**Kick-off: take-out robot for 100 to 300 t injection moulding machines**

A builder of moulding machines wants to deliver its presses with a three-axis take-out robot, because its customers still lift parts out by hand and lose cycle time. It will take 600 a year. Its own fitters install them, and customers buy spares locally, so guides, motors and bearings must be obtainable from general suppliers.

**Work**
- Payload 3 kg, gripper and part together, centred up to 60 mm in front of the tool face.
- Strokes: 1,400 mm across the machine, 580 mm along the mould's opening direction, 800 mm vertical.
- Speeds: 2, 1.5 and 2.5 m/s in that order.
- Take-out within 2 s: 700 mm down, grip (allow 0.3 s), 100 mm strip, 700 mm up.
- The tool faces the mould to grip and faces down to release. No positions between are needed.

**Fit**
- Pedestal face as on the presses: six M12 screws in two rows 260 mm apart, at 70 mm pitch. The pedestal stands at the mould end; the drop-off side has no support.
- Over all travel: at most 2.75 m across the machine, 1.4 m along it, and 1.45 m above the mounting face, under the hall crane.
- At most 190 kg, for the pedestal.
- Single-phase 220 V on a 16 A circuit, 1.5 kVA over a cycle; dry air at 0.49 MPa.
- EUROMAP 67 connection to the press.
- Halls up to 40 °C.

**Safety**
- Stop functions to ISO 13849-1, PL d.
- The arm stays up when power fails.
- An axis that runs away at full speed, its motor still pushing, must be stopped mechanically without damage.

**Money**
- Works cost €4,500 per robot.
- €40,000 for all tooling.

Processes and suppliers are open. Please come back with a layout, the load cases behind it, and a plain list of what it doesn't achieve.

---

## What two seconds in the mould asks of the axes

I plan every axis at 10 m/s². Going down 700 mm then takes 0.7/2.5 + 2.5/10 = 0.53 s. Twice that, plus 0.2 s to strip and 0.3 s to grip, makes 1.6 s.

Estimated moving masses: arm and wrist 11 kg, crosswise carriage 13 kg, traverse carriage with crosswise beam and control gear 30 kg. With the payload, the axes move 14, 27 and 57 kg.

The worst static case is the drop-off end: carriage far out on the beam, arm fully out.

## Layout under a crane, held at one end

The traverse beam lies across the press, a carriage on it carries a cantilevered crosswise beam, and a second carriage guides the arm. At the mould end of its stroke, the arm hangs between the two pedestal screw rows. The long overhang is on the drop-off side.

| Choice | Taken | Alternative | Why it loses |
|---|---|---|---|
| Arm | one stage, 1,300 long | telescopic | Lower, but needs a second guide and drive. One stage tops out at 1,287 mm and fits |
| Traverse beam | steel tube 200 x 100 x 10 | same section in aluminium | About 60 kg lighter, but sags three times as far; the mass limit is met in steel |
| Traverse and crosswise drive | rack and pinion | toothed belt | A belt's stretch changes with carriage position |
| Vertical reduction | 2:1 belt | planetary reducer in line | Motor and reducer would stand out behind, where the crosswise drive is |
| Wrist | air cylinder | fourth servo | Two positions don't repay a motor, a drive and more cables |

## A beam that overhangs its pedestal

With 57 kg 1,225 mm beyond the nearer screw row, the milled tube sags FL³/3EI = 559 × 1,225³ / (3 × 210,000 × 7.6 million) = 0.2 mm. On average each outer M12 carries about (559 N × 1.23 m + 890 N × 0.9 m) / 0.26 m / 3 = 1.9 kN. The sideways tilt of the extended arm, worked out below, adds 385 N m / 0.07 m / 4 = 1.4 kN at the worst one. The 10 mm wall is thin for M12, so 16 mm nut bars are plug welded inside.

Two size 20 rails stand 150 apart. With the arm fully out and accelerating upward, 14 kg × 19.8 × 0.83 m + 13 kg × 9.8 × 0.86 m, plus about 45 N m from the crosswise beam, make 385 N m. That is 385 / 0.15 / 2 = 1.28 kN a block, plus weight, against a 16.5 kN rating.

The crosswise beam is a 120 mm high aluminium extrusion with 10 mm top and bottom walls. Carriage, arm and payload, 27 kg at 725 mm from its foot, bend it 0.1 mm.

## Three drives

| Axis | Force needed at 10 m/s² | Motor and reduction | Continuous / peak | Motor speed |
|---|---|---|---|---|
| Traverse | 620 N with the rotor | 750 W, 4:1, 28 teeth | 345 / 1,035 N | 3,430 rpm |
| Crosswise | 300 N | 400 W, 5:1, 28 teeth | 265 (up to 1.4 m/s) / 795 N | 3,210 rpm |
| Vertical | 320 N, of which 137 N weight | 750 W, 2:1, 20 teeth | 285 / 855 N | 3,000 rpm |

The racks have a 5 mm transverse pitch, so 28 teeth give 140 mm a turn and one pinion serves two axes. At peak the traverse reducer sees 1,035 N × 22.3 mm = 23 N m, against 38. A felt wheel oils the traverse rack.

The vertical motor lies beside its pinion shaft and comes forward through the crosswise carriage's plate. A jack screw shifts it to tension the belt. Its 3.2 N m brake holds 3.2 × 2 / 0.0159 = 400 N at the arm.

## Turning the tool with air

A 25 mm bore gives 240 N at 0.49 MPa. Through a 25 mm crank and a short link it has a 29.5 mm lever with the plate upright: 7.1 N m. The payload, 86 mm from the pivot, needs 3 × (9.8 + 10) × 0.086 = 5.1 N m as the arm accelerates upward.

With the plate face down, about 3 N m is left. Crosswise acceleration then takes 3 × 10 × 0.086 = 2.6 N m, so 10 m/s² is close to the limit there. Two acetal slippers take the link's side thrust off the piston rod. Padded screws end the flip.

## Stopping a runaway

Each linear axis has a shock absorber toward each end. The traverse brings ½ × 62 × 2² + 1,035 × 0.03 = 155 J, against 180 J. I estimate 50 J against 70 J crosswise and 78 J against 90 J vertically.

Four inductive switches report the mould zone, the drop zone, the crosswise reference and the raised arm. The arm may go down only in a zone.

## What 600 a year pays for

Extrusion dies and forming tools should fit the tooling money. An injection mould for the hood would take much of it, so both covers are vacuum formed.

| Pieces | Material | Process | What it asks of the shape |
|---|---|---|---|
| Traverse beam | S235 tube | sawn, welded, milled | rails, rack and stops on one bed, cut in one set-up after welding |
| Crosswise beam, arm | 6063-T6 | extruded, milled | constant section; rail seats 0.5 deep |
| Carriage plates, housings, wrist | 6061-T6 | milled from plate | most work from two sides |
| Pinions, pinion shaft | 42CrMo4 | turned, hobbed, hardened | run-out behind the teeth |
| Trays, folded brackets, boxes | DC01 | laser cut, folded | clinch nuts where sheet is too thin to tap |
| Electrical chassis | galvanised DX51D | laser cut, folded | windows under the heat sinks |
| Hood, drive cover | ABS V0 | vacuum formed, routed | 1° draft, large radii |
| Flip link, bushes | phosphor bronze | milled; turned | reamed or bored holes |
| Crosswise striker, stop blocks, flags | S235 | milled or sawn | switches must see steel |

Rails, blocks, racks, servos, reducers, bearings, belt, absorbers, cylinder and chains are bought to catalogue sizes.

## Lines to three moving bodies

Mains, air, both press cables, pendant and gate run through the traverse chain into the hood, where drives, controllers and valves sit with two fans. Thirteen lines go on through the crosswise chain and seven through the arm's. Hoses run down inside the arm. Rubber cell blocks grip the lines at both chain ends.

Gate, guards and stop buttons reach a safety controller on two channels. It drops the drives' safe torque off and two relays in series.

## Building and servicing it

1. Weld and mill the beam; fit rails, rack, flags and tray.
2. Slide on the blocks, then fit end stops, carriage plate and traverse drive.
3. Bolt on the crosswise beam, complete with rails and rack.
4. Fit the crosswise carriage with its vertical drive, then the crosswise motor and the belt guard.
5. Build the arm with its wrist and screw it on.
6. Add control gear, chains, lines and covers.

The traverse and crosswise grease nipples face outward, and the oil nipple stands outside the hood.

## Check against the brief

- **Payload 3 kg at 60 mm:** met by calculation at 10 m/s²; the face-down margin is small, to be tested. If the tool leaves its stop, the crosswise axis must accelerate more gently while it faces down.
- **Strokes:** met, 1,400, 580 and 800 mm.
- **Speeds:** met by calculation; the motors for the first two axes allow 5,000 rpm, and the vertical one needs just its rated 3,000.
- **Take-out in 2 s:** 1.6 s calculated, to be tested.
- **Two tool positions:** met, 90° apart.
- **Pedestal, EUROMAP 67:** met, with six M12 in two rows 260 mm apart at 70 mm pitch, and the 50-pole connector.
- **Space over all travel:** met. About 2.47 of 2.75 m across, with the chain loop at its furthest; 1.23 of 1.4 m along; 1.29 of 1.45 m high.
- **190 kg:** 163 to 170 kg estimated, to be weighed.
- **1.5 kVA, 16 A:** to be tested. The 7 A estimated over a cycle make 220 × 7 = 1.54 kVA, too close to the limit for an estimate in whole amperes to decide. If the test shows more than 1.5 kVA, moves outside the mould must be slowed. All motors at rated power together draw 17 A, more than the circuit's 16 A, so this may last only for short spells of the cycle.
- **Air at 0.49 MPa:** met for the flip by calculation; the grip is to be tested.
- **40 °C:** to be tested, after the heat of drives, braking resistors and traverse motor is set against the fans' airflow.
- **PL d:** to be validated, once each stop function's failure rate is calculated from suppliers' data.
- **Arm stays up without power:** missed. The brake holds the arm, but it sits ahead of the belt. If the belt breaks, a full fall, with 5 mm to the absorber and its 20 mm stroke, brings 14 × 9.81 × 0.825 = 113 J, more than the absorber's 90 J, and could strike someone reaching under the arm. Before release the crosswise carriage must get a spring-applied clamp on the arm's rail, closed whenever the drives are off, and the downward stroke an absorber rated for this fall. For the clamp, I still have to find a type that opens at 0.49 MPa and fits the 100 mm of rail between the arm's guide blocks, and to place its valve and its hose through the crosswise chain. For the absorber, the traverse's M20 size with 30 mm stroke, rated 180 J there, would have 14 × 9.81 × 0.835 = 115 J to take. It must be had for 14 kg, and it needs a wider striker and, being 37 mm longer, a longer arm. The model has neither yet.
- **Runaway:** within the absorbers' ratings, to be tested. What the traverse's mean stopping force, 155 J / 0.03 m = 5.2 kN, does to guides, screws and arm has yet to be worked out. The outer traverse stop is met only 293 mm past the stroke, so the fence must leave that room and 30 mm more for the absorber's stroke.
- **Spares:** met for guides (sizes 15 and 20), motors (60 and 80 mm flanges) and bearings (6002).
- **Installing by the builder's fitters:** open. The model has no lifting points for the 163 to 170 kg; they must be added.
- **€4,500 and €40,000:** not costed; both need suppliers' quotes. The single-stage arm, steel tube, air wrist, shared pinion and formed covers serve them.

design.py (build123d, millimetres) builds the pieces and their assembly, and ends with product, the parts list, where each made piece names the folder of its shop programs. Its other words: bodies: what moves as one, the first standing still; joins: how the copies of a body hold; joints: a tree, each at 0 in the pose drawn; stops: copies that meet at the end of a range; loops: pins that close a linkage; couples: gears, screws, belts and cables; cables: drawn only; order: each copy with the way it comes from, and how far; show: about six seconds of the product at work; stands: false if it is held, hung or bolted down; mounted: what a wall, door or bench holds; carries: the load of its use; yearly: how many are made in a year; spec: the ratings, loads, sizes and flows of such a product; drives: what moves each axis; tools: tool points with their payload. Part 1 of 4:

FILE: design.py
"""Three-axis servo take-out robot for injection moulding machines: 3 kg, strokes 1400 x 580 x 800, pneumatic flip wrist."""

from functools import cache
from math import acos, atan, cos, degrees, pi, radians, sin, sqrt, tan
from typing import NamedTuple

from build123d import *


# x runs along the crosswise beam from the traverse beam's centre, y along the traverse beam from the crosswise rail seats, and h up from the traverse rail seats.
UP, DOWN, RIGHT, LEFT, BACK, FRONT = (0, 0, 1), (0, 0, -1), (1, 0, 0), (-1, 0, 0), (0, 1, 0), (0, -1, 0)
TRAVERSE, CROSSWISE, VERTICAL, FLIP = (-400, 1000), (-60, 520), (-235, 565), (0, 90)
OVERRUN = 5  # from each end of the crosswise and vertical strokes to where its shock absorber meets the stop

# Screws and sheet
PITCH = {3: 0.5, 4: 0.7, 5: 0.8, 6: 1, 8: 1.25, 10: 1, 12: 1.75, 14: 1.5, 16: 1.5, 20: 1.5}
CLEARANCE = {3: 3.4, 4: 4.5, 5: 5.5, 6: 6.6, 8: 9}
COUNTERBORE = {3: 6.5, 4: 8, 5: 9.5, 6: 11, 8: 14}
THIN, SHEET, THICK = 1.21, 1.9, 3.04
LEAD_IN, PIN_PRESS, PIN_SLIP = 0.5, 0.02, 0.03
PIN, PIN_LONG = 5, 16  # dowels: one half is pressed in, the other slips
SHANK = {"nut": 5.4, "standoff": 4.2, "stud": 4}  # self-clinching parts: M4 nut, M3 standoff, M4 stud

# Helical racks and pinions: module 1.5, 5 mm transverse pitch. The backlash is set by shifting a rack on its screws
MODULE, RACK_PITCH, FACE, BACKLASH = 1.5, 5, 15, 0.1
HELIX = acos(pi * MODULE / RACK_PITCH)
PRESSURE = atan(tan(radians(20)) / cos(HELIX))
RACK_HIGH, RACK_HOLE, RACK_SCREW_PITCH, TRAVERSE_RACK, CROSS_RACK, ARM_RACK = 20, 7, 100, 2000, 700, 1000
PITCH_LINE = RACK_HIGH - MODULE
PINION_TEETH, LIFT_TEETH, FELT_TEETH = 28, 20, 25
PINION_LONG, PINION_HUB, PINION_BORE, PINION_RECESS = 35.5, 32, 16, (22, 5)
KEY, KEY_LONG, ROOT = 5, 16, 1  # keys of the pinions, and the radius behind their teeth

# Traverse beam
BEAM_WIDE, BEAM_HIGH, BEAM_CORNER, BEAM_LONG, BEAM_MIDDLE = 200, 100, 12, 2294, -530
BEAM_WALL, BED_DEEP, BED_CORNER = 10, 2.5, 8  # wall, and the bed that is milled for rails, rack and end stops
SEAT = 0.5  # depth of the rail seats in the two extrusions
PEDESTAL_ROWS, PEDESTAL_PITCH, NUT_BAR = (660, 920), 70, (175, 40, 16)  # the pedestal's face: six M12, rows 260 apart
TRAVERSE_GAUGE, TRAVERSE_RAIL, TRAVERSE_BLOCKS = 150, 2170, (-220, 30)
TRAVERSE_RACK_X, TRAVERSE_PINION_Y, FELT_Y = 1.5, -130, -276.5
END_STOP, END_STOP_X, END_STOP_IN, HUMP_HIGH, HUMP_THICK, END_STOP_NOTCH = (52, 36, 22), 17, 63, 42, 15, (12, 4)
ANVIL_H, END_ANVIL, ANVIL = 15, (20, 20, 6, 8), (12, 8, 4, 6)  # hardened pins that the shock absorbers meet: head, and stud
STOP, STOP_DOWEL_X, STOP_SCREWS = (36, 20, 18), -22, 17
FLAG, FLAG_X, ZONE_SWITCHES, ZONES = (240, 15, 15), 42, (55, -245), ((-410, 1), (290, 3))  # mould and drop zone: where each begins, and its flags
INLET_ANGLE, INLET_WIDE = (60, 8), 64
MAIN_SWITCH, INTERFACE, REGULATOR = (110, 65, 70), (90, 57, 60), (40, 40, 44)
HOSE, HOSE_H, HOSE_CLIPS, CLIP_FOOT = 8, -16, (300, 0, -250, -570), 12  # the supply hose along the beam's back

# Carriage and hood
PLATE_H, PLATE_THICK, PLATE_X, PLATE_Y = 28, 15, (-106.5, 120), (-266.5, 76.5)
HOOD_X, HOOD_WIDE, HOOD_MIDDLE, HOOD_HIGH, HOOD_ARCH, HOOD_EDGE, HOOD_WALL = (-110, 252), 350, -95, 236, 400, 12, 3
HOOD_CUT = 8  # how deep its openings are routed
DRAFT = 1  # of both formed covers
VENTS, VENT_PITCH, VENT_FIRST, VENT_H, VENT_LONG, VENT_WIDE, VENT_SLANT = 10, 15, 9, 86, 66, 5, 60
OILER, OILER_X, OILER_H = (40, 20, 24), -43, 17
DECK_H, DECK_X, DECK_Y, DECK_NOTCH = 64, (8, 240), (-258, 72), (104, -24)
DECK_WINDOW, DECK_WINDOW_AT = (36, 60, 10), (180, -155)  # the supply lines come up here
DRIVE_WIDE, DRIVE_HIGH, DRIVE_GAP, DRIVE_FIRST, SINK = (55, 40, 55), 150, 10, (85, -225), (-20, 80, 12)  # traverse, crosswise, vertical; a heat sink's middle, length and depth
FAN, FAN_THICK, FAN_X = 60, 15, (45, 110)
BOARD, BOARD_THICK, BOARD_POST = (72, 100), 1.6, 10 - SHEET
BOARD_PLUGS = {"supply": (-27, -33), "safety": (-27, -16), "control": (-27, 9), "switches": (-27, 33),
               "air": (27, -28), "contactor": (27, -10), "brake": (27, 10), "mould": (27, 30)}

# Crosswise beam
CROSS_X, CROSS_WIDE, CROSS_HIGH, CROSS_H = (-942, 100), 60, 120, 115
CROSS_WALLS = (8, 6, 10)  # front, back, top and bottom
CROSS_GAUGE, CROSS_RAIL, CROSS_RAIL_X, CROSS_BLOCKS = 94, 820, -530, (-361, -270)
CROSS_RACK_AT, CROSS_PINION_X = (-865, 40), -303
CROSS_CAP, CROSS_SPIGOT, FOOT_THICK, DOWEL = 3, 12, 12, 6
CABLE_SLOT, CABLE_SLOT_AT = (120, 40), (-380, 91)

# Crosswise carriage, about the lower left corner of its cover
SLIDE_AT, SLIDE_THICK, SLIDE_LIP, SLIDE_WIDE = (-395, -28, 33), 12, 3.5, 159
LOBE = [(60, 265, 20), (21, 304, 54), (-64, 304, 60), (-64, 212, 70), (0, 148, 60), (0, 0, 14)]
COVER_WIDE, COVER_SHOULDER, COVER_DEEP, COVER_EDGE, COVER_WALL = 85, 265, 91, 11, 2.5
COVER_TRIM = (74, 50, 75)  # the arm's side is cut back to x at the top, to x at the bottom, and this far from the rim
GUIDE_THICK, ARM_BLOCKS = 12, (17, 190)
LIFT_H, BELT_CENTRES, LIFT_MOTOR_TURN = 262, 70.3, 20
BELT_SETTING, MOTOR_WINDOW, MOUTH_WIDE, MOUTH_TURN = 0.75, 106, 60, 60  # the motor shifts so far each way, and comes out through the slide plate
PULLEY_TEETH, BELT_WIDE = (22, 44), 15  # HTD 5M
HOUSING_X, HOUSING_H, HOUSING_LONG, HOUSING_BORE = (-20, 50), (-45, 30), 40, 28  # about the pinion shaft
BEARING, END_PLAY, HOUSING_LIP = (15, 32, 9), 0.1, 3  # 6002; the pair lies between the housing's lip and the motor plate
LIFT_COLLAR, LIFT_SHOULDER, LIFT_LONG = 19, 31.5, 89
JACK_AT, JACK_LONG, JACK_GRIP = (-23, 5.5), 80, 15  # the screw that tensions the belt
MOTOR_PLATE, SHELF_THICK, GUARD_DEEP = 8, 12, 30.3

# Arm and wrist
ARM_X, ARM_Y, ARM_H, ARM_LONG, ARM_WIDE, ARM_DEEP = -283, -87, -346, 1300, 40, 60
ARM_VOID, ARM_VOID_AT, HOSE_HOLE = (27, 41), (1.5, 0.5), 22
ARM_RACK_X, ARM_RACK_H = -268, 925
END_BLOCK, UPPER_BLOCK, LOWER_BLOCK, BLOCK_GROOVE, BLOCK_SLOT = (56, 20), 60, 50, (16, 15.5), (28, 7, 5)
GAUGE_BOX, GAUGE_H, GAUGE_PITCH, GAUGE, BOX_BLOCK = (50, 113, 59), 480.5, 42, 30, (47.4, 96, 12)
JUNCTION = (40, 10, 11)
PLUG_BOX_WIDE, PLUG_BOX_DEEP, PLUG_BOX_KNEE, PLUG_BOX_RISE, PLUG_BOX_DROP, PLUG_BOX_LEAN, PLUG_BOX_FLOOR = 44, 76, -215, 93, 36, 25, 16
OUTLET, OUTLET_WINDOW, OUTLET_H = (40, 54), (19, 16), -303
END_PLATE, WRIST_FLANGE = (84, 62, 22), (44, 62, 10)
CYLINDER, CYLINDER_LONG, CYLINDER_BORE, CYLINDER_STROKE, CYLINDER_OFF = 32, 64, 25, 40, 5
REED, REED_GROOVE = (4, 3, 20), 2
PIVOT_OFF, PIVOT_DROP, PIVOT_PIN, BUSH, FORK, FORK_END, FORK_CORNER = 28, 53, 8, 11, 16, (34.6, 37), 6
CRANK, CRANK_ANGLE, LINK, LINK_THICK, LINK_SLOT, LINK_PIN, CLEVIS = 25, -55, 23, 6.35, 6.8, 6, (12, 18, 14)
TRACK, SLIPPER_LONG, SLIPPER_PLAY, CLEVIS_PIN = 10, 12, 0.05, 22  # the clevis runs on two slippers in half-round tracks
TOOL_PLATE, TOOL_BACK, BUMPER_HIGH = (42, 96, 12), 14, 8

ARM_FRONT, ARM_SIDE = ARM_Y - ARM_DEEP / 2, ARM_X - ARM_WIDE / 2
CYLINDER_H = ARM_H - END_PLATE[2] - WRIST_FLANGE[2] - CYLINDER_LONG
SEAT_Z = TOOL_PLATE[1] / 2 + PIVOT_DROP - CYLINDER_H  # the tool plate's lower edge is the lowest point


class Guide(NamedTuple):
    """A profile rail guide, to the catalogue."""
    rail_wide: float
    rail_high: float
    sink: float
    sink_wide: float
    screw: int
    block_wide: float
    block_long: float
    skirt: float
    holes: float
    thread: float
    high: float = 28


class Servo(NamedTuple):
    flange: float
    pilot: float
    circle: float
    shaft: float
    shaft_long: float
    long: float
    key: float
    hole: float


class Absorber(NamedTuple):
    """A hydraulic shock absorber with a threaded body. Cap: its diameter and length; nut: the lock nut across flats."""
    thread: int
    body: float
    stroke: float
    cap: tuple
    nut: float

    @property
    def reach(self):
        return self.stroke + self.cap[1]


class Links(NamedTuple):
    """A size of cable chain. End: the length of its end links; screws: their gauge, and how far in they stand; swing: how far a link bends from straight."""
    pitch: float
    high: float
    wide: float
    room: tuple
    end: float
    screws: tuple
    swing: float
    shelf: float = 0
    lid: bool = False


GUIDE_20, GUIDE_15 = Guide(20, 15.5, 8.5, 9.5, 5, 42, 69, 6, 32, 7), Guide(15, 15, 5.3, 7.5, 4, 34, 61.4, 4.3, 26, 5)
SERVO_400, SERVO_750 = Servo(60, 50, 70, 14, 30, 92, 5, 5.5), Servo(80, 70, 90, 19, 35, 96, 6, 6.6)
BRAKED_750, ENCODER = SERVO_750._replace(long=131), (50, 22)
GEARED, REDUCTIONS = (SERVO_750, SERVO_400), (4, 5)  # traverse and crosswise
FLANGE_THICK, GEAR_LONG, REDUCER_SHOULDER, REDUCER_SHAFT = 8, 50, 6, 36  # a reducer is as long as its gear and its motor's shaft
SMALL_LINKS, LARGE_LINKS = Links(33.3, 25, 64, (18, 50), 40, (24, 12), 37, shelf=1.5), Links(47.5, 35, 74, (25, 57), 100, (16, 20), 46, lid=True)
LINK_FOOT, LINK_LIFT, DOG, DOG_PLAY, LAYER = 4.2, 1, 3, 0.1, 4.75

# Each axis has a striker with a shock absorber toward each end, which stops it from full speed while its motor still drives
LARGE_ABSORBER, ABSORBER, ARM_ABSORBER = Absorber(20, 95, 30, (17, 8), 24), Absorber(14, 70, 20, (12, 6), 17), Absorber(16, 70, 20, (12, 6), 19)
ABSORBER_GRIP, ABSORBER_NUT = 32, 6
TRAVERSE_STRIKER, CROSS_STRIKER, ARM_STRIKER = (210, 28, 26), (ABSORBER_GRIP, 56, 26), (124, 22, 33)
CROSS_BORES, CROSS_BORE_Z, CROSS_LEDGE, ARM_BORE_Z = (0, 18), 17, (18, 14.5), 22


# ---------------------------------------------------------------- features

def at(x, y, h, up=UP, along=RIGHT):
    """The place of a piece whose own z points `up` and whose own x points `along`."""
    return Location(Plane((x, y, SEAT_Z + h), along, up))


def point(place, *xyz):
    return (place * Pos(*xyz)).position


def heading(place, way):
    return point(place, *way) - place.position


def grid(xs, ys, z=0):
    return [(x, y, z) for x in xs for y in ys]


def both(size):
    return (-size / 2, size / 2)


def ring(circle, z=0, start=45):
    return [(circle / 2 * cos(radians(start + a)), circle / 2 * sin(radians(start + a)), z) for a in range(0, 360, 90)]


class Holes(NamedTuple):
    """Like holes that start at `spots` and go `way`. Kind: drill, tap, ream or bore; sink: the depth of a counterbore for `screw`."""
    d: float
    spots: list
    depth: float
    way: tuple = DOWN
    kind: str = "drill"
    blind: bool = False
    sink: float = 0
    screw: int = 0
    fine: float = 0

    @property
    def pitch(self):
        return (self.fine or PITCH[self.d]) if self.kind == "tap" else 0

    @property
    def core(self):
        """The diameter that is drilled."""
        return round(self.d - (0.2 if self.kind == "ream" else self.pitch), 1)

    @property
    def run_out(self):
        """How far a blind hole is drilled past its thread or seat."""
        return 3 * self.pitch or 1


def clear(screw, spots, depth, way=DOWN, sink=0):
    return Holes(CLEARANCE[screw], spots, depth, way, sink=sink, screw=screw)


def tapped(screw, spots, depth, way=DOWN, blind=False):
    return Holes(screw, spots, depth, way, "tap", blind, screw=screw)


def pinned(spots, depth, way=DOWN, blind=False):
    """Reamed holes that slip over dowels."""
    return Holes(PIN + PIN_SLIP, spots, depth, way, "ream", blind)


def carried(holes, places, onto, shift):
    """The spots of a hole pattern, `shift` further along the holes, and their direction, as the piece at `onto` sees them."""
    moves = [onto.inverse() * place for place in places]
    tidy = lambda v: tuple(round(c, 3) + 0.0 for c in v)
    return [tidy(point(move, *(Vector(spot) + Vector(holes.way) * shift))) for move in moves for spot in holes.spots], tidy(heading(moves[0], holes.way))


def under(holes, places, onto, depth, blind=False, gap=0):
    """The threads that take the screws of `holes`."""
    spots, way = carried(holes, places, onto, holes.depth + gap)
    return tapped(holes.screw, spots, depth, way, blind)


def pressed(pins, onto, depth, blind=False):
    """The reamed holes that hold the dowels at `pins`, each with its +z half standing out."""
    spots, way = carried(Holes(PIN, [(0, 0, 0)], 0), pins, onto, 0)
    return Holes(PIN - PIN_PRESS, spots, depth, way, "ream", blind)


def clinched(holes, places, onto, part="nut", gap=0):
    """The holes in a sheet for the self-clinching parts that stand under `holes`."""
    spots, way = carried(holes, places, onto, holes.depth + gap)
    return Holes(SHANK[part], spots, SHEET, way)


def over(threads, places, onto, depth, sink=0):
    """The clearance holes for the screws that go into `threads`."""
    spots, way = carried(threads, places, onto, -depth)
    return clear(threads.screw, spots, depth, way, sink)


def heads(holes, places):
    """The places of the screws in `holes`."""
    return [place * Location(Plane(Vector(spot) + Vector(holes.way) * holes.sink, z_dir=-Vector(holes.way))) for place in places for spot in holes.spots]


def tails(holes, places):
    """The places at the far ends of `holes`, facing away."""
    return [head * Pos(0, 0, holes.sink - holes.depth) * Rot(180, 0, 0) for head in heads(holes, places)]


def rod(d, z0, z1, mode=Mode.ADD):
    with Locations((0, 0, (z0 + z1) / 2)):
        Cylinder(d / 2, abs(z1 - z0), mode=mode)


def block(xs, ys, zs, mode=Mode.ADD):
    with Locations((sum(xs) / 2, sum(ys) / 2, sum(zs) / 2)):
        Box(abs(xs[1] - xs[0]), abs(ys[1] - ys[0]), abs(zs[1] - zs[0]), mode=mode)


def drill(*patterns):
    """Cuts hole patterns. A blind one is drilled a little deeper, and ends in the drill's point; a seat has a lead-in."""
    for holes in patterns:
        with Locations(*[Plane(spot, z_dir=holes.way) for spot in holes.spots]):
            rod(holes.d, 0, holes.depth, Mode.SUBTRACT)
            if holes.sink:
                rod(COUNTERBORE[holes.screw], 0, holes.sink, Mode.SUBTRACT)
            if holes.kind in ("ream", "bore"):
                with Locations((0, 0, LEAD_IN / 2)):
                    Cone(holes.d / 2 + LEAD_IN, holes.d / 2, LEAD_IN, mode=Mode.SUBTRACT)
            if holes.blind:
                rod(holes.core, 0, holes.depth + holes.run_out, Mode.SUBTRACT)
                with Locations((0, 0, holes.depth + holes.run_out + 0.15 * holes.core)):
                    Cone(holes.core / 2, 0, 0.3 * holes.core, mode=Mode.SUBTRACT)


def outline(corners):
    """A sketch through corners (x, y) or (x, y, radius)."""
    with BuildSketch() as sketch:
        Polygon(*[corner[:2] for corner in corners], align=None)
        for x, y, radius in (corner for corner in corners if len(corner) > 2):
            fillet(sketch.vertices().sort_by_distance((x, y, 0))[0], radius)
    return sketch.sketch


def inset(sketch, by):
    return Face(sketch.face().outer_wire().offset_2d(-by)) if by else sketch.face()


def turned(corners):
    """Revolves the half section (r, z) about z."""
    revolve(Plane.XZ * outline(corners), Axis.Z)


def keyseat_floor(shaft, key, z):
    with BuildSketch(Plane((shaft / 2 - 0.6 * key, 0, z), UP, RIGHT)) as pocket:
        SlotOverall(KEY_LONG + 0.2, key)
    return pocket.sketch


def keyseat(shaft, key, z):
    """The pocket of a DIN 6885 key, on the shaft's +x side."""
    extrude(keyseat_floor(shaft, key, z), key, mode=Mode.SUBTRACT)


def keyway_top(shaft, key):
    return shaft / 2 + 0.4 * key + 0.3


def keyway(shaft, key, zs):
    block((0, keyway_top(shaft, key)), both(key), zs, Mode.SUBTRACT)


def pitch_radius(teeth):
    return teeth * RACK_PITCH / (2 * pi)


def helical_teeth(teeth, wide=FACE):
    """A right-handed involute wheel with a tooth on +x at z = 0."""
    r = pitch_radius(teeth)
    base, root, foot, tip = r * cos(PRESSURE), r - 1.25 * MODULE, r - 0.6 * MODULE, r + MODULE
    involute = lambda angle: tan(angle) - angle
    half = lambda radius: (RACK_PITCH / 2 - BACKLASH) / (2 * r) + involute(PRESSURE) - involute(acos(min(base / radius, 1)))
    flank = lambda k, side, radius: (radius * cos(2 * pi * k / teeth + side * half(radius)), radius * sin(2 * pi * k / teeth + side * half(radius)))
    with BuildSketch() as section:
        with BuildLine():
            for k in range(teeth):
                ThreePointArc(flank(k, -1, foot), flank(k, -1, (foot + tip) / 2), flank(k, -1, tip))
                Line(flank(k, -1, tip), flank(k, 1, tip))
                ThreePointArc(flank(k, 1, tip), flank(k, 1, (foot + tip) / 2), flank(k, 1, foot))
                Polyline(flank(k, 1, foot), flank(k, 1, root), flank(k + 1, -1, root), flank(k + 1, -1, foot))
        make_face()
    loft([Pos(0, 0, z) * Rot(0, 0, degrees(z * tan(HELIX) / r)) * section.face() for z in (0, wide / 3, 2 * wide / 3, wide)])


def in_mesh(rack, along, lift, teeth):
    """The place of a pinion that meshes with the rack at `rack`."""
    r = pitch_radius(teeth)
    return rack * Pos(along, PITCH_LINE + r, lift) * Rot(0, 0, degrees((lift * tan(HELIX) - along) % RACK_PITCH / r) - 90)


class Flange(NamedTuple):
    """A leg folded up from the edge a to b of a sheet that lies on the edge's right. Leg: its flat length, or its corners along and out from a."""
    a: tuple
    b: tuple
    leg: object
    angle: float = 90
    radius: float = 0

    def hinge(self, thick):
        return Axis((*self.a, thick + (self.radius or thick)), Vector(self.b) - Vector(self.a))

    def plane(self, thick):
        """The leg's outer face."""
        hinge = self.hinge(thick)
        normal = Vector(UP).rotate(Axis((0, 0, 0), hinge.direction), self.angle)
        return Plane(hinge.position - normal * hinge.position.Z, hinge.direction, normal)


def fold(flanges, thick):
    for flange in flanges:
        long = (Vector(flange.b) - Vector(flange.a)).length
        edge = Face(Wire.make_polygon([(*flange.a, 0), (*flange.b, 0), (*flange.b, thick), (*flange.a, thick)]))
        add(Solid.revolve(edge, flange.angle, flange.hinge(thick)))
        corners = flange.leg if isinstance(flange.leg, list) else [(long, flange.leg), (0, flange.leg)]
        plane = flange.plane(thick)
        extrude(plane * outline([(0, 0), (long, 0), *corners]), thick, dir=plane.z_dir)


def channel(long, wide, legs, thick=SHEET):
    """The two flanges of a channel along x, from its outside sizes."""
    y = wide / 2 - 2 * thick
    return [Flange((long / 2, -y), (-long / 2, -y), legs[0] - 2 * thick), Flange((-long / 2, y), (long / 2, y), legs[1] - 2 * thick)]


class Chain(NamedTuple):
    """A cable chain. Its fixed pin is at `place`; it runs along x, bends toward y, and comes back `span` further over to its moving pin at x = `end`. Lanes: each line's diameter, y and z."""
    axis: str
    bodies: tuple
    size: Links
    count: int
    place: Location
    span: float
    end: float
    sense: int
    lanes: dict

    def headings(self, travel=0):
        """The direction of each link when the axis has travelled so far."""
        pitch = self.size.pitch
        straight, turn = self.count / 2, degrees(2 * pitch / self.span)
        for _ in range(60):
            angles = [min(max((k + 1 - straight) * turn, 0), 180) for k in range(self.count)]
            straight += (self.end + self.sense * travel - pitch * sum(cos(radians(a)) for a in angles)) / (2 * pitch)
            turn *= sqrt(pitch * sum(sin(radians(a)) for a in angles) / self.span)
        return angles

    def bends(self, travel=0):
        angles = self.headings(travel)
        return [b - a for a, b in zip([0, *angles], angles)]

    def links(self):
        places, pin = [], self.place
        for bend in self.bends():
            places.append(pin * Rot(0, 0, bend))
            pin = places[-1] * Pos(self.size.pitch, 0, 0)
        return places

    def fixed_end(self):
        return self.place * Pos(-self.size.end, 0, 0)

    def moving_end(self):
        return self.place * Pos(self.end, self.span, 0) * Rot(0, 0, 180)

    def clamps(self):
        return [end * Pos(x, 0, 0) * Rot(-90, 0, 0) for end, x in ((self.fixed_end(), 4), (self.moving_end(), self.size.end - 4))]

    def body(self, k):
        return self.bodies[0] if k < 0 else f"{self.axis} chain {k + 1}"


# ---------------------------------------------------------------- where the pieces sit

beam = at(0, BEAM_MIDDLE, 0)
beam_caps = [at(0, BEAM_MIDDLE + side * BEAM_LONG / 2, BED_DEEP - BEAM_HIGH / 2, (0, side, 0)) for side in (-1, 1)]
nut_bars = [beam * Pos(0, y, BED_DEEP - BEAM_HIGH + BEAM_WALL) for y in PEDESTAL_ROWS]
traverse_rails = [at(x, BEAM_MIDDLE, 0, UP, BACK) for x in both(TRAVERSE_GAUGE)]
traverse_blocks = [at(x, y, 0, UP, way) for y, way in zip(TRAVERSE_BLOCKS, (FRONT, BACK)) for x in both(TRAVERSE_GAUGE)]
TRAVERSE_RACK_Y = BEAM_MIDDLE - TRAVERSE_RACK / 2
traverse_rack = at(TRAVERSE_RACK_X, TRAVERSE_RACK_Y, 0, UP, BACK)
end_stops = [at(END_STOP_X, BEAM_MIDDLE + side * (BEAM_LONG / 2 - END_STOP_IN), 0, UP, (side, 0, 0)) for side in (-1, 1)]
flags = [at(FLAG_X, y - start - (k + 0.5) * FLAG[0], 0, UP, BACK) for y, (start, count) in zip(ZONE_SWITCHES, ZONES) for k in range(count)]
main_switch, interface, regulator = [at(BEAM_WIDE / 2, y, h, RIGHT, BACK) for y, h in ((-420, -60), (-130, -60), (503, -50))]
hose_clips = [at(BEAM_WIDE / 2, y, HOSE_H, RIGHT, DOWN) for y in HOSE_CLIPS]

# Every cable bends on 7.5 diameters or more; behind the crosswise beam the cables lie outside the links' shelf, and the hoses inside
TRAVERSE_LANES = {"mains": (8, 0, 23.5), "air": (HOSE, 0, 13.5), "machine stops": (8, 0, 3.5), "machine signals": (8, 0, -6.5), "pendant": (7, 0, -16), "gate": (5, 0, -24)}
CROSS_LANES = {"vertical motor": (7, -LAYER, 20.5), "crosswise motor": (6.5, -LAYER, 12.5), "earth": (3, -LAYER, 6), "switch": (3, -LAYER, 0), "arm": (6, -LAYER, -6.5),
               "crosswise encoder": (5.5, -LAYER, -14), "vertical encoder": (5.5, -LAYER, -21), "vacuum 1": (6, LAYER, -18), "vacuum 2": (6, LAYER, -10),
               "grip 1": (4, LAYER, -2), "grip 2": (4, LAYER, 4), "flip 1": (4, LAYER, 10), "flip 2": (4, LAYER, 16)}
ARM_LANES = {"arm": (6, -LAYER, 21), "vacuum 1": (6, -LAYER, -21), "vacuum 2": (6, LAYER, -21),
             "grip 1": (4, LAYER, 22), "grip 2": (4, LAYER, 17), "flip 1": (4, LAYER, 12), "flip 2": (4, LAYER, -15)}
traverse_chain = Chain("traverse", ("beam", "carriage"), LARGE_LINKS, 31, at(165, -939.5, -77, LEFT, FRONT), 122.5, -613.5, 1, TRAVERSE_LANES)
cross_chain = Chain("crosswise", ("carriage", "slide"), SMALL_LINKS, 16, at(-540, 140, 70.5, BACK, LEFT), 110, -240, 1, CROSS_LANES)
arm_chain = Chain("vertical", ("slide", "arm"), SMALL_LINKS, 27, at(-369, -3.4, 400, RIGHT, UP), 157.2, 156, -1, ARM_LANES)
CHAINS = (traverse_chain, cross_chain, arm_chain)
TRAVERSE_TRAY, CROSS_TRAY = (1190, 110, (70, 30)), (380, 118, (28, 14))  # long, wide, and the two legs
TRAY_LEGS = (1070, 920)  # the traverse tray's floor runs on past its legs, under the chain's loop at the end of the stroke
traverse_tray = at(BEAM_WIDE / 2 + TRAVERSE_TRAY[1] / 2, -600, -97.4, UP, FRONT)
cross_tray = at(-675, CROSS_WIDE + CROSS_TRAY[1] / 2, 55.1)
inlet_bracket = traverse_tray * Pos(70, 17, SHEET) * Rot(0, 0, 90)

carriage_plate = at(0, 0, PLATE_H)
hood = at(0, HOOD_MIDDLE, PLATE_H)
oiler = at(OILER_X, PLATE_Y[0], OILER_H, FRONT)
chassis = at(0, 0, DECK_H)
deck = chassis * Pos(0, 0, SHEET)
drives = [deck * Pos(DRIVE_FIRST) * Pos(0, sum(DRIVE_WIDE[:k]) + k * DRIVE_GAP + wide / 2) for k, wide in enumerate(DRIVE_WIDE)]
controller = deck * Pos(85, -35, 0)
mains_filter, contactor, valves = deck * Pos(203, -216, 0), deck * Pos(220, -147, 0) * Rot(0, 0, 90), deck * Pos(200, 34, 0)
board = deck * Pos(201, -55, BOARD_POST)
power_supply, safety_unit = [at(-43.5, y, PLATE_H + PLATE_THICK) for y in (-45, -228)]
resistors = [at(15, y, CROSS_H + CROSS_HIGH / 2) for y in (15, 45)]  # the crosswise beam is their heat sink

foot = at(0, 0, PLATE_H + PLATE_THICK)
cross_beam = at(0, 0, CROSS_H)
cross_cap = at(CROSS_X[0] - CROSS_CAP, 0, CROSS_H, RIGHT, BACK)
cross_rails = [at(CROSS_RAIL_X, 0, CROSS_H + h, FRONT) for h in both(CROSS_GAUGE)]
cross_blocks = [at(x, 0, CROSS_H + h, FRONT, way) for x, way in zip(CROSS_BLOCKS[::-1], (RIGHT, LEFT)) for h in both(CROSS_GAUGE)]  # grease nipples outward
cross_rack = at(*CROSS_RACK_AT, CROSS_H + CROSS_HIGH / 2)

arm = at(ARM_X, ARM_Y, ARM_H)
arm_rail = at(ARM_SIDE + SEAT, ARM_Y, ARM_H + ARM_LONG / 2, LEFT, UP)
arm_blocks = [at(ARM_SIDE + SEAT, ARM_Y, h, LEFT, UP) for h in ARM_BLOCKS]
arm_rack = at(ARM_RACK_X, ARM_Y + ARM_DEEP / 2, ARM_RACK_H, BACK, DOWN)

felt_wheel = in_mesh(traverse_rack, FELT_Y - TRAVERSE_RACK_Y, 1.8, FELT_TEETH)
pinions = [in_mesh(traverse_rack, TRAVERSE_PINION_Y - TRAVERSE_RACK_Y, 1.5, PINION_TEETH), in_mesh(cross_rack, CROSS_PINION_X - CROSS_RACK_AT[0], 0.5, PINION_TEETH)]
reducer_outputs = [pinion * Pos(0, 0, PINION_LONG + REDUCER_SHOULDER) for pinion in pinions]
reducers = [Pos(output.position) * Rot(0, 0, turn) for output, turn in zip(reducer_outputs, (45, -45))]
servos = [reducer * Pos(0, 0, GEAR_LONG + servo.shaft_long) * Rot(0, 0, 45) for reducer, servo in zip(reducers, GEARED)]

slide_plate = at(*SLIDE_AT, FRONT)
drive_cover = slide_plate * Pos(0, 0, SLIDE_LIP + 0.5)  # its trimmed rim stands clear of the lip
SLIDE_FRONT = SLIDE_AT[1] - SLIDE_THICK
guide_bar = at(ARM_SIDE + SEAT - GUIDE_15.high, SLIDE_FRONT, 0, LEFT, FRONT)
lift_shaft = in_mesh(arm_rack, ARM_RACK_H - LIFT_H, 0.5, LIFT_TEETH)
LIFT_X = lift_shaft.position.X
housing = at(LIFT_X, SLIDE_AT[1] + HOUSING_LONG, LIFT_H, FRONT)
BEARING_STACK = HOUSING_LONG - HOUSING_LIP - END_PLAY
bearings = [lift_shaft * Pos(0, 0, LIFT_SHOULDER + z) for z in (0, BEARING_STACK - BEARING[2])]
motor_plate = housing * Pos(0, 0, -MOTOR_PLATE)
lift_servo = housing * Pos(-BELT_CENTRES, 0, 0) * Rot(0, 0, LIFT_MOTOR_TURN - 90)
small_pulley = lift_servo * Rot(180, 0, 0) * Pos(0, 0, MOTOR_PLATE + 0.5)
large_pulley = lift_shaft * Pos(0, 0, LIFT_SHOULDER + BEARING_STACK)
belt_guard = motor_plate * Pos(0, 0, -GUARD_DEEP)
shelf = Pos(reducers[1].position) * Pos(0, 0, -SHELF_THICK)
SHELF_EDGE, TOW_HIGH, TOW_Y = 50, 23.5, (-67, 25)
tow_bracket = at(CROSS_PINION_X + SHELF_EDGE + SHEET, cross_chain.place.position.Y, 194)
chain_channel = at(arm_chain.place.position.X, housing.position.Y, 315, FRONT)

end_blocks = [at(ARM_SIDE, ARM_Y, h, LEFT, FRONT) for h in (923, -300)]
box_block = at(ARM_X, ARM_FRONT, GAUGE_H, FRONT)
junction = box_block * Pos(0, 41, BOX_BLOCK[2])
gauge_box = at(ARM_X, ARM_FRONT - GAUGE_BOX[2], GAUGE_H, BACK, LEFT)
gauges = [gauge_box * Pos(0, y, 0) for y in both(GAUGE_PITCH)]
chain_bracket = gauge_box * Pos(GAUGE_BOX[0] / 2, -GAUGE_BOX[1] / 2, 0)
plug_box = at(ARM_X, ARM_FRONT - PLUG_BOX_DEEP, PLUG_BOX_KNEE, BACK, LEFT) * Rot(PLUG_BOX_LEAN, 0, 0)
box_cheeks = [at(ARM_X + x - THIN / 2, ARM_FRONT - PLUG_BOX_DEEP, PLUG_BOX_KNEE, RIGHT, BACK) for x in both(PLUG_BOX_WIDE - THIN)]
union_bracket = at(ARM_X, ARM_FRONT, -264, FRONT)
outlet_plate = at(ARM_X, ARM_FRONT, OUTLET_H, FRONT)
end_plate = arm * Pos(0, 0, -END_PLATE[2])
wrist_flange = end_plate * Pos(0, 0, -WRIST_FLANGE[2])
cylinder = at(ARM_X + CYLINDER_OFF, ARM_Y, CYLINDER_H)
pivot = at(ARM_X + CYLINDER_OFF - PIVOT_OFF, ARM_Y, CYLINDER_H - PIVOT_DROP, FRONT)
tool_plate = pivot * Pos(-TOOL_BACK, 0, 0) * Rot(0, -90, 0)


def crank_pin(flip=0):
    return CRANK * cos(radians(CRANK_ANGLE + flip)), CRANK * sin(radians(CRANK_ANGLE + flip))


def rod_pin(flip=0):
    x, y = crank_pin(flip)
    return PIVOT_OFF, y + sqrt(LINK ** 2 - (PIVOT_OFF - x) ** 2)


flip_link = pivot * Pos(*crank_pin()) * Rot(0, 0, degrees(acos((PIVOT_OFF - crank_pin()[0]) / LINK))) * Pos(0, 0, -LINK_THICK / 2)
clevis = pivot * Pos(*rod_pin())
CLEVIS_TOP = CLEVIS[1] - CLEVIS[0] / 2
piston = Pos(point(clevis, 0, CLEVIS_TOP, 0))
slippers = [clevis * Rot(turn, 0, 0) * Pos(0, FORK / 2, 0) for turn in (90, -90)]
reed_switches = [cylinder * Rot(0, 0, turn) * Pos(0, REED_GROOVE - CYLINDER / 2, z) for turn, z in ((0, 2), (-90, 40))]

traverse_striker = at(END_STOP_X, HOOD_MIDDLE, PLATE_H, DOWN, BACK)
cross_striker = at(-331, SLIDE_AT[1], CROSS_H, BACK)
arm_striker = at(-250.5, SLIDE_FRONT, 217, FRONT, UP)


def absorber_pair(striker, long, size, z):
    """The nose of the absorber at each end of a bar."""
    return [striker * Location(Plane((side * (long / 2 + size.body - ABSORBER_GRIP), 0, z), BACK, (side, 0, 0))) for side in (1, -1)]


def tip(absorber, size, ahead=0):
    return point(absorber, 0, 0, size.reach + ahead)


traverse_absorbers = absorber_pair(traverse_striker, TRAVERSE_STRIKER[0], LARGE_ABSORBER, PLATE_H - ANVIL_H)
cross_absorbers = [cross_striker * Location(Plane((side * CROSS_STRIKER[0] / 2, y, CROSS_BORE_Z), BACK, (side, 0, 0))) for side, y in zip((1, -1), CROSS_BORES[::-1])]
arm_absorbers = absorber_pair(arm_striker, ARM_STRIKER[0], ARM_ABSORBER, ARM_BORE_Z)[::-1]
inner_hit, outer_hit = [tip(absorber, ABSORBER, abs(end) + OVERRUN) for absorber, end in zip(cross_absorbers, CROSSWISE)]
lower_hit, upper_hit = [tip(absorber, ARM_ABSORBER, abs(end) + OVERRUN) for absorber, end in zip(arm_absorbers, VERTICAL)]
TRAVERSE_ENDS = [tip(absorber, LARGE_ABSORBER, END_ANVIL[1]).Y - stop.position.Y for absorber, stop in zip(traverse_absorbers, end_stops[::-1])]
stops = [at(inner_hit.X, -SEAT, inner_hit.Z - SEAT_Z, FRONT, LEFT), at(outer_hit.X - ANVIL[1], -SEAT, CROSS_H, FRONT, RIGHT),
         *[at(ARM_SIDE + ARM_WIDE, hit.Y, hit.Z - SEAT_Z, RIGHT, way) for hit, way in ((lower_hit, UP), (upper_hit, DOWN))]]
# Each switch looks out of its top face at steel, 1 to 2 away: two at the zone flags, one at the crosswise striker's ledge, one at the arm's lower stop block
sensors = [*[at(FLAG_X, y, PLATE_H, DOWN, way) for y, way in zip(ZONE_SWITCHES, (BACK, FRONT))], at(-279, -SEAT, 133, FRONT, LEFT), at(-254, SLIDE_FRONT, 54, FRONT, DOWN)]


# ---------------------------------------------------------------- hole patterns

def rail_holes(guide, long):
    count = int((long - 40) // 60) + 1
    return clear(guide.screw, [(60 * (k - (count - 1) / 2), 0, guide.rail_high) for k in range(count)], guide.rail_high, sink=guide.sink)


def block_threads(guide):
    return tapped(guide.screw, grid(both(guide.holes), both(guide.holes), guide.high), guide.thread)


def rack_holes(long):
    return clear(5, [(x, RACK_HOLE, FACE) for x in range(RACK_SCREW_PITCH // 2, long, RACK_SCREW_PITCH)], FACE, sink=7)


def flange_holes(servo):
    return Holes(servo.hole, ring(servo.circle, FLANGE_THICK), FLANGE_THICK, screw=5)


def end_link_holes(size, x):
    return clear(4, [(x, LINK_FOOT - LINK_LIFT - size.high / 2, z) for z in both(size.screws[0])], LINK_FOOT, FRONT)


def fixed_holes(chain):
    return end_link_holes(chain.size, chain.size.screws[1]), [chain.fixed_end()]


def moving_holes(chain):
    return end_link_holes(chain.size, chain.size.end - chain.size.screws[1]), [chain.moving_end()]


def foot_holes(long):
    return clear(4, grid(both(long + 10), [0], 3), 3)


def reducer_threads(servo):
    return tapped(5, ring(servo.circle, GEAR_LONG + servo.shaft_long, 0), 11)


def end_threads(long, size, z):
    return [tapped(size.thread, [(side * long / 2, 0, z)], ABSORBER_GRIP + 3, (-side, 0, 0), blind=True) for side in (1, -1)]


OUTPUT_THREAD = tapped(5, [(0, 0, -REDUCER_SHAFT)], 12, UP)
PULLEY_THREAD = tapped(4, [(0, 16, 23)], 6.6, FRONT)
SENSOR_HOLES = clear(3, [(-18, 0, 11), (-10, 0, 11)], 11, sink=4)
STOP_HOLES = clear(4, [(STOP_DOWEL_X + x, 0, STOP[2]) for x in both(STOP_SCREWS)], STOP[2], sink=6)
STOP_DOWEL = pinned([(STOP_DOWEL_X, 0, STOP[2])], STOP[2])
STOP_THREAD = tapped(ANVIL[2], [(0, 0, 10.5)], 7.2, LEFT, blind=True)
TRAVERSE_STRIKER_HOLES = clear(8, grid((-18, 0, 18), [0], TRAVERSE_STRIKER[2]), TRAVERSE_STRIKER[2], sink=10)
TRAVERSE_STRIKER_DOWELS = pinned(grid(both(84), [0], TRAVERSE_STRIKER[2]), TRAVERSE_STRIKER[2])
CROSS_STRIKER_HOLES = clear(6, grid(both(16), [(CROSS_LEDGE[0] - CROSS_STRIKER[1]) / 2], CROSS_LEDGE[1]), CROSS_LEDGE[1], sink=6)
CROSS_STRIKER_DOWEL = pinned([(0, sum(CROSS_BORES) / 2, 0)], PIN_LONG / 2 + 1, UP, blind=True)
ARM_STRIKER_HOLES = clear(6, grid(both(22), [0], ARM_STRIKER[2]), ARM_STRIKER[2], sink=9)
ARM_STRIKER_DOWEL = pinned([(0, 0, ARM_STRIKER[2])], ARM_STRIKER[2])
END_STOP_HOLES = clear(8, grid(both(32), [25.5], END_STOP[2]), END_STOP[2], sink=10)
END_STOP_THREAD = tapped(END_ANVIL[2], [(0, 0, ANVIL_H)], 9.5, BACK, blind=True)
FLAG_HOLES = clear(4, grid(both(200), [0], FLAG[2]), FLAG[2], sink=6)
CLIP_HOLE = clear(4, [(CLIP_FOOT, 0, 1)], 1)
TRAVERSE_TRAY_HOLES = clear(5, [(x, SHEET - TRAVERSE_TRAY[1] / 2, 55) for x in range(50, TRAY_LEGS[0], 200)], SHEET, FRONT)
BEAM_EARTH_HOLE = clear(4, [(150, SHEET - TRAVERSE_TRAY[1] / 2, 55)], SHEET, FRONT)
CROSS_TRAY_HOLES = clear(4, [(x, SHEET - CROSS_TRAY[1] / 2, 20) for x in (-170, 0, 170)], SHEET, FRONT)
INLET_HOLES = clear(4, grid(both(44), [45], INLET_ANGLE[1]), INLET_ANGLE[1])
INLET_THREADS = tapped(20, [(x, INLET_ANGLE[1], 36) for x in both(31)], INLET_ANGLE[1], FRONT)  # the leg serves as the fittings' nut; with thread lock
OILER_HOLES = clear(4, grid(both(29), [PLATE_H + 6 - OILER_H], OILER[1]), OILER[1], sink=4.5)
AXLE_THREAD = tapped(6, [(round(felt_wheel.position.X - OILER_X, 2), 0, PLATE_Y[0] - FELT_Y)], 12.5, BACK, blind=True)
NIPPLE_THREAD = tapped(6, [(-4, OILER[2], OILER[1] / 2)], OILER[2], FRONT)
FOOT_HOLES = clear(6, grid((-70, 0, 70), (-11, 67), FOOT_THICK), FOOT_THICK)
FOOT_DOWELS = Holes(DOWEL + PIN_SLIP, grid((-35, 88), [-11], FOOT_THICK), FOOT_THICK, kind="ream")
ROOT_HOLES = clear(6, grid((-88, -55, 0, 55, 85), (19, 43)), FOOT_THICK, UP, sink=6.5)
CROSS_CAP_HOLES = clear(4, [(CROSS_X[0] + 7, CROSS_WIDE, z) for z in both(50)], CROSS_WALLS[1], FRONT)
DECK_HOLES = clear(5, [(x, y, SHEET) for x, y in ((30, -235), (112, -235), (14, -63), (112, -15), (112, 64))], SHEET)
BOARD_HOLES = Holes(3.2, grid(both(BOARD[0] - 9), both(BOARD[1] - 9), BOARD_THICK), BOARD_THICK, screw=3)
FAN_HOLES = clear(4, grid(both(50), both(50)), FAN_THICK, UP)
GUIDE_HOLES = clear(6, [(guide_bar.position.X - GUIDE_THICK / 2 - SLIDE_AT[0], y, 0) for y in (35, 82, 129, 176)], SLIDE_THICK, UP, sink=6.5)
HOUSING_HOLES = clear(5, grid((-12, 41), (-34, 22)), HOUSING_LONG, UP)
HOUSING_DOWELS = pinned([(28, -13, 0), (2, 23, 0)], HOUSING_LONG, UP)
GUIDE_DOWELS = pinned([(0, h, GUIDE_THICK / 2) for h in (91.5, 185.5)], PIN_LONG / 2 + 1, RIGHT, blind=True)
JACK_THREAD = tapped(5, [(HOUSING_X[0], *JACK_AT)], JACK_GRIP, RIGHT)
JACK_WAY = clear(5, [(HOUSING_X[1], *JACK_AT)], HOUSING_X[1] - HOUSING_X[0] - JACK_GRIP, LEFT)
MOTOR_PLATE_HOLES = over(HOUSING_HOLES, [housing], motor_plate, MOTOR_PLATE, 5.2)
GUARD_HOLES = clear(3, grid([HOUSING_X[1] + SHEET], (-18, 8), GUARD_DEEP + MOTOR_PLATE / 2), SHEET, LEFT)
SHELF_HOLES = clear(6, grid((1, 29), (-99, -78)), SHELF_THICK, UP, sink=6.5)
SHELF_DOWELS = pinned(grid((-4, 34), [-88.5], SHELF_THICK), SHELF_THICK)
TOW_HOLES = clear(4, [(0, TOW_Y[0] + y, 17) for y in (10, 40)], SHEET, LEFT)
CHANNEL_HOLES = clear(4, grid(both(30), [9], SHEET), SHEET)
UPPER_BLOCK_HOLES = clear(4, grid(both(40), both(30), END_BLOCK[1]), END_BLOCK[1], sink=6.5)
LOWER_BLOCK_HOLES = clear(4, grid(both(40), both(39), END_BLOCK[1]), END_BLOCK[1], sink=6.5)
BOX_BLOCK_HOLES = clear(4, grid(both(28), both(56), BOX_BLOCK[2]), BOX_BLOCK[2], sink=6.5)
GAUGE_PORT = tapped(5, [(0, 0, 20)], 5)
JUNCTION_HOLES = clear(3, grid(both(12), [0], JUNCTION[2]), JUNCTION[2], sink=4)
BOX_SIDE_HOLES = [clear(4, [(side * GAUGE_BOX[0] / 2, y, GAUGE_BOX[2] - 7) for y in both(80)], THIN, (-side, 0, 0)) for side in (-1, 1)]
CHAIN_BRACKET_HOLES = over(BOX_SIDE_HOLES[1], [gauge_box], chain_bracket, SHEET)
UNION_BRACKET_HOLES = clear(4, grid(both(26), [65], THICK), THICK)
OUTLET_HOLES = clear(3, grid(both(30), both(41), THICK), THICK)
WRIST_HOLES = clear(5, grid(both(28), both(50)), WRIST_FLANGE[2], UP, sink=5.5)
BARREL_HOLES = clear(4, grid(both(24), both(24), CYLINDER_LONG), CYLINDER_LONG)
TIE_HOLES = over(BARREL_HOLES, [cylinder], wrist_flange, WRIST_FLANGE[2], 6)
PORTS = tapped(5, [(-7, CYLINDER / 2, 52), (0, CYLINDER / 2, 9)], 8, FRONT)
SPARE_PORTS = tapped(5, [(6.5, -CYLINDER / 2, z) for z in (8, 58)], 5, BACK)
NOSE = BUMPER_HIGH - TOOL_BACK
FLIP_STOPS = [tapped(5, [(NOSE, 43, 0)], 11, RIGHT, blind=True), tapped(5, [(39, NOSE, 0)], 11, BACK, blind=True)]
TOOL_HOLES = clear(5, grid([0], both(25), TOOL_PLATE[2]), TOOL_PLATE[2], sink=8)
TOOL_DOWEL = Holes(4, [(0, 0, TOOL_PLATE[2])], TOOL_PLATE[2], kind="ream")

# The covers' screws stand square to the plate edges, a little clear of the leaning wall
RIM_H = PLATE_THICK / 2
HOOD_HOLES = [clear(4, [(HOOD_X[0] + 0.05, y, RIM_H) for y in (-121, 61)], 3.45, RIGHT),
              *[clear(4, [(x, side * (HOOD_WIDE / 2 - 0.05), RIM_H) for x in (-93, 85)], 3.45, (0, -side, 0)) for side in (-1, 1)]]
COVER_INSET = 3.1
COVER_HOLES = [clear(3, [(x, -0.1, 4) for x in (20, 40)], COVER_INSET + 0.1, BACK), clear(3, [(-3, 304.1, 4)], COVER_INSET + 0.1, FRONT)]

# The dowels, by the piece that they are pressed into; each place lies in the joint, and points out of that piece
turned_round = lambda places: [place * Rot(180, 0, 0) for place in places]
DOWELS = {"Carriage plate-1": turned_round(tails(TRAVERSE_STRIKER_DOWELS, [traverse_striker])),
          "Crosswise beam-1": turned_round(tails(STOP_DOWEL, stops[:2])),
          "Arm-1": turned_round(tails(STOP_DOWEL, stops[2:])),
          "Bearing housing-1": turned_round(heads(SHELF_DOWELS, [shelf])),
          "Slide plate-1": turned_round(tails(ARM_STRIKER_DOWEL, [arm_striker]) + heads(GUIDE_DOWELS, [guide_bar]) + tails(HOUSING_DOWELS, [housing]) + heads(CROSS_STRIKER_DOWEL, [cross_striker]))}


# ---------------------------------------------------------------- traverse beam

BEAM_FEET = [*[(foot_holes(size[0]), [place]) for size, place in ((MAIN_SWITCH, main_switch), (INTERFACE, interface), (REGULATOR, regulator))], (CLIP_HOLE, hose_clips)]
NUT_BAR_THREADS = tapped(12, grid((-PEDESTAL_PITCH, 0, PEDESTAL_PITCH), [0]), NUT_BAR[2], UP)
TRAVERSE_BEAM_HOLES = [
    *[under(holes, places, beam, BEAM_WALL - BED_DEEP) for holes, places in
      ((rail_holes(GUIDE_20, TRAVERSE_RAIL), traverse_rails), (rack_holes(TRAVERSE_RACK), [traverse_rack]), (END_STOP_HOLES, end_stops), (FLAG_HOLES, flags))],
    *[under(holes, places, beam, BEAM_WALL) for holes, places in ((TRAVERSE_TRAY_HOLES, [traverse_tray]), (BEAM_EARTH_HOLE, [traverse_tray]), *BEAM_FEET)]]
PEDESTAL_HOLES = Holes(13.5, grid([k * PEDESTAL_PITCH / 2 for k in range(-2, 3)], PEDESTAL_ROWS, BED_DEEP - BEAM_HIGH), BEAM_WALL, UP)  # for the pedestal's screws, and plug welds between them


def beam_bed():
    """The arm's side of it is the datum edge of the master rail; its ends back the end stops."""
    spare = 1
    with BuildSketch() as bed, Locations((spare / 2, 0)):
        RectangleRounded(TRAVERSE_GAUGE + GUIDE_20.rail_wide + spare, BEAM_LONG - 2 * (END_STOP_IN - END_STOP[1]), BED_CORNER)
    return bed.sketch


@cache
def make_traverse_beam():
    with BuildPart() as tube:
        with BuildSketch(Plane.XZ), Locations((0, BED_DEEP - BEAM_HIGH / 2)):
            RectangleRounded(BEAM_WIDE, BEAM_HIGH, BEAM_CORNER)
            RectangleRounded(BEAM_WIDE - 2 * BEAM_WALL, BEAM_HIGH - 2 * BEAM_WALL, BEAM_CORNER - BEAM_WALL, mode=Mode.SUBTRACT)
        extrude(amount=BEAM_LONG / 2, both=True)
        extrude(beam_bed(), BED_DEEP, mode=Mode.SUBTRACT)
        drill(PEDESTAL_HOLES, *TRAVERSE_BEAM_HOLES)
    return tube.part


@cache
def make_nut_bar():
    """Plug welded inside the beam, whose wall is too thin for M12."""
    with BuildPart() as nuts:
        bar(*NUT_BAR)
        drill(NUT_BAR_THREADS)
    return nuts.part


@cache
def make_beam_cap():
    with BuildPart() as cap:
        with BuildSketch():
            RectangleRounded(BEAM_WIDE, BEAM_HIGH, BEAM_CORNER)
        extrude(amount=THICK)
    return cap.part


@cache
def make_end_stop():
    wide, long, high = END_STOP
    with BuildPart() as stop:
        extrude(Plane.XZ * outline([(-wide / 2, 0), (wide / 2, 0), (wide / 2, high + 2), (0, HUMP_HIGH + 7, 18), (-wide / 2, high + 2)]), -long)
        block(both(wide), (HUMP_THICK, long), (high, 2 * HUMP_HIGH), Mode.SUBTRACT)
        with BuildSketch(Plane.XY.offset(END_STOP_NOTCH[1])), Locations((0, long)):
            SlotOverall(2 * (long - HUMP_THICK), END_STOP_NOTCH[0], rotation=90)
        extrude(amount=high, mode=Mode.SUBTRACT)
        drill(END_STOP_HOLES, END_STOP_THREAD)
    return stop.part


@cache
def make_stop_block():
    with BuildPart() as stop:
        with BuildSketch(), Locations((-STOP[0] / 2, 0)):
            RectangleRounded(*STOP[:2], 2)
        extrude(amount=STOP[2])
        drill(STOP_HOLES, STOP_DOWEL, STOP_THREAD)
    return stop.part


TRAVERSE_STRIKER_CUTS = [TRAVERSE_STRIKER_HOLES, TRAVERSE_STRIKER_DOWELS, *end_threads(TRAVERSE_STRIKER[0], LARGE_ABSORBER, PLATE_H - ANVIL_H)]

ARM_STRIKER_CUTS = [ARM_STRIKER_HOLES, ARM_STRIKER_DOWEL, *end_threads(ARM_STRIKER[0], ARM_ABSORBER, ARM_BORE_Z)]
CROSS_STRIKER_CUTS = [CROSS_STRIKER_HOLES, CROSS_STRIKER_DOWEL, tapped(ABSORBER.thread, grid([CROSS_STRIKER[0] / 2], CROSS_BORES, CROSS_BORE_Z), CROSS_STRIKER[0], LEFT)]


def bar(long, wide, high):
    with BuildSketch() as face:
        Rectangle(long, wide)
    extrude(face.sketch, high)


@cache
def make_traverse_striker():
    with BuildPart() as striker:
        bar(*TRAVERSE_STRIKER)
        drill(*TRAVERSE_STRIKER_CUTS)
    return striker.part


@cache
def make_crosswise_striker():
    """Its absorbers lie side by side; the ledge that takes its screws passes over the home switch."""
    long, wide, high = CROSS_STRIKER
    with BuildPart() as striker:
        bar(long, wide, high)
        block(both(long), (-wide / 2, CROSS_LEDGE[0] - wide / 2), (CROSS_LEDGE[1], high), Mode.SUBTRACT)
        drill(*CROSS_STRIKER_CUTS)
    return striker.part


@cache
def make_vertical_striker():
    with BuildPart() as striker:
        bar(*ARM_STRIKER)
        drill(*ARM_STRIKER_CUTS)
    return striker.part


@cache
def make_zone_flag():
    """One tells the far switch that the arm is over the mould; three in a row tell the near switch that it is outside the machine."""
    with BuildPart() as flag:
        bar(*FLAG)
        drill(FLAG_HOLES)
    return flag.part


@cache
def make_inlet_bracket():
    leg, wall = INLET_ANGLE
    with BuildPart() as angle:
        extrude(Plane.YZ * outline([(0, 0), (leg, 0), (leg, wall), (wall, wall), (wall, leg), (0, leg)]), INLET_WIDE / 2, both=True)
        drill(INLET_HOLES, INLET_THREADS)
    return angle.part


TRAVERSE_TRAY_NUTS = [clinched(*fixed_holes(traverse_chain), traverse_tray), clinched(INLET_HOLES, [inlet_bracket], traverse_tray)]
CROSS_TRAY_NUTS = [clinched(*fixed_holes(cross_chain), cross_tray)]
TRAY_HALF = TRAVERSE_TRAY[1] / 2 - 2 * SHEET
TRAVERSE_TRAY_FLANGES = [Flange((TRAY_LEGS[0], -TRAY_HALF), (0, -TRAY_HALF), TRAVERSE_TRAY[2][0] - 2 * SHEET), Flange((0, TRAY_HALF), (TRAY_LEGS[1], TRAY_HALF), TRAVERSE_TRAY[2][1] - 2 * SHEET)]


@cache
def make_traverse_tray():
    (inner, outer), long, tongue = TRAVERSE_TRAY_FLANGES, TRAVERSE_TRAY[0], TRAY_HALF - SHEET
    with BuildPart() as trough:
        extrude(outline([inner.b, inner.a, (TRAY_LEGS[0], -tongue), (long, -tongue, 10), (long, tongue, 10), (TRAY_LEGS[1], tongue), outer.b, outer.a]), SHEET)
        fold(TRAVERSE_TRAY_FLANGES, SHEET)
        drill(TRAVERSE_TRAY_HOLES, BEAM_EARTH_HOLE, *TRAVERSE_TRAY_NUTS)
    return trough.part


@cache
def make_crosswise_tray():
    with BuildPart() as trough:
        bar(CROSS_TRAY[0], CROSS_TRAY[1] - 4 * SHEET, SHEET)
        fold(channel(*CROSS_TRAY), SHEET)
        drill(CROSS_TRAY_HOLES, *CROSS_TRAY_NUTS)
    return trough.part


# ---------------------------------------------------------------- carriage

# The length of each unit of the control gear
UNITS = {"drive": 130, "supply": 99, "safety": 99, "filter": 54, "contactor": 66, "valves": 56, "resistor": 110}
PLATE_FEET, RESISTOR_FEET = [(foot_holes(UNITS["supply"]), [power_supply]), (foot_holes(UNITS["safety"]), [safety_unit])], (foot_holes(UNITS["resistor"]), resistors)
SWITCH_WAYS = Holes(12, grid([FLAG_X], (-35, -195), PLATE_THICK), PLATE_THICK)  # for the zone switches' leads
# The corners of the traverse absorbers' lock nuts stand into these, at whatever angle they are tight
NUT_RELIEFS = Holes(SWITCH_WAYS.d, grid([END_STOP_X], [HOOD_MIDDLE + y for y in both(TRAVERSE_STRIKER[0] + ABSORBER_NUT)], PLATE_THICK), PLATE_THICK)
CARRIAGE_PILOT = Holes(SERVO_400.pilot, [(pinions[0].position.X, TRAVERSE_PINION_Y, PLATE_THICK)], PLATE_THICK, kind="bore")
CARRIAGE_BLOCK_HOLES = over(block_threads(GUIDE_20), traverse_blocks, carriage_plate, PLATE_THICK, 5.5)
POST_THREADS = under(DECK_HOLES, [chassis], carriage_plate, PLATE_THICK, gap=DECK_H - PLATE_H - PLATE_THICK)
CARRIAGE_PLATE_HOLES = [
    CARRIAGE_PILOT, CARRIAGE_BLOCK_HOLES, POST_THREADS,
    under(flange_holes(SERVO_400), reducers[:1], carriage_plate, PLATE_THICK),
    under(FOOT_HOLES, [foot], carriage_plate, PLATE_THICK),
    Holes(DOWEL - PIN_PRESS, carried(FOOT_DOWELS, [foot], carriage_plate, FOOT_THICK)[0], PLATE_THICK, kind="ream"),
    under(TRAVERSE_STRIKER_HOLES, [traverse_striker], carriage_plate, PLATE_THICK),
    pressed(DOWELS["Carriage plate-1"], carriage_plate, PLATE_THICK),
    under(SENSOR_HOLES, sensors[:2], carriage_plate, 7, blind=True), SWITCH_WAYS, NUT_RELIEFS,
    *[under(holes, places, carriage_plate, PLATE_THICK) for holes, places in PLATE_FEET],
    under(OILER_HOLES, [oiler], carriage_plate, 11, blind=True),
    *[under(holes, [hood], carriage_plate, 8, blind=True) for holes in HOOD_HOLES]]


@cache
def make_carriage_plate():
    (x0, x1), (y0, y1) = PLATE_X, PLATE_Y
    with BuildPart() as plate:
        extrude(outline([(x0, y0, 10), (x1, y0, 10), (x1, y1, 10), (x0, y1, 10)]), PLATE_THICK)
        drill(*CARRIAGE_PLATE_HOLES)
    return plate.part
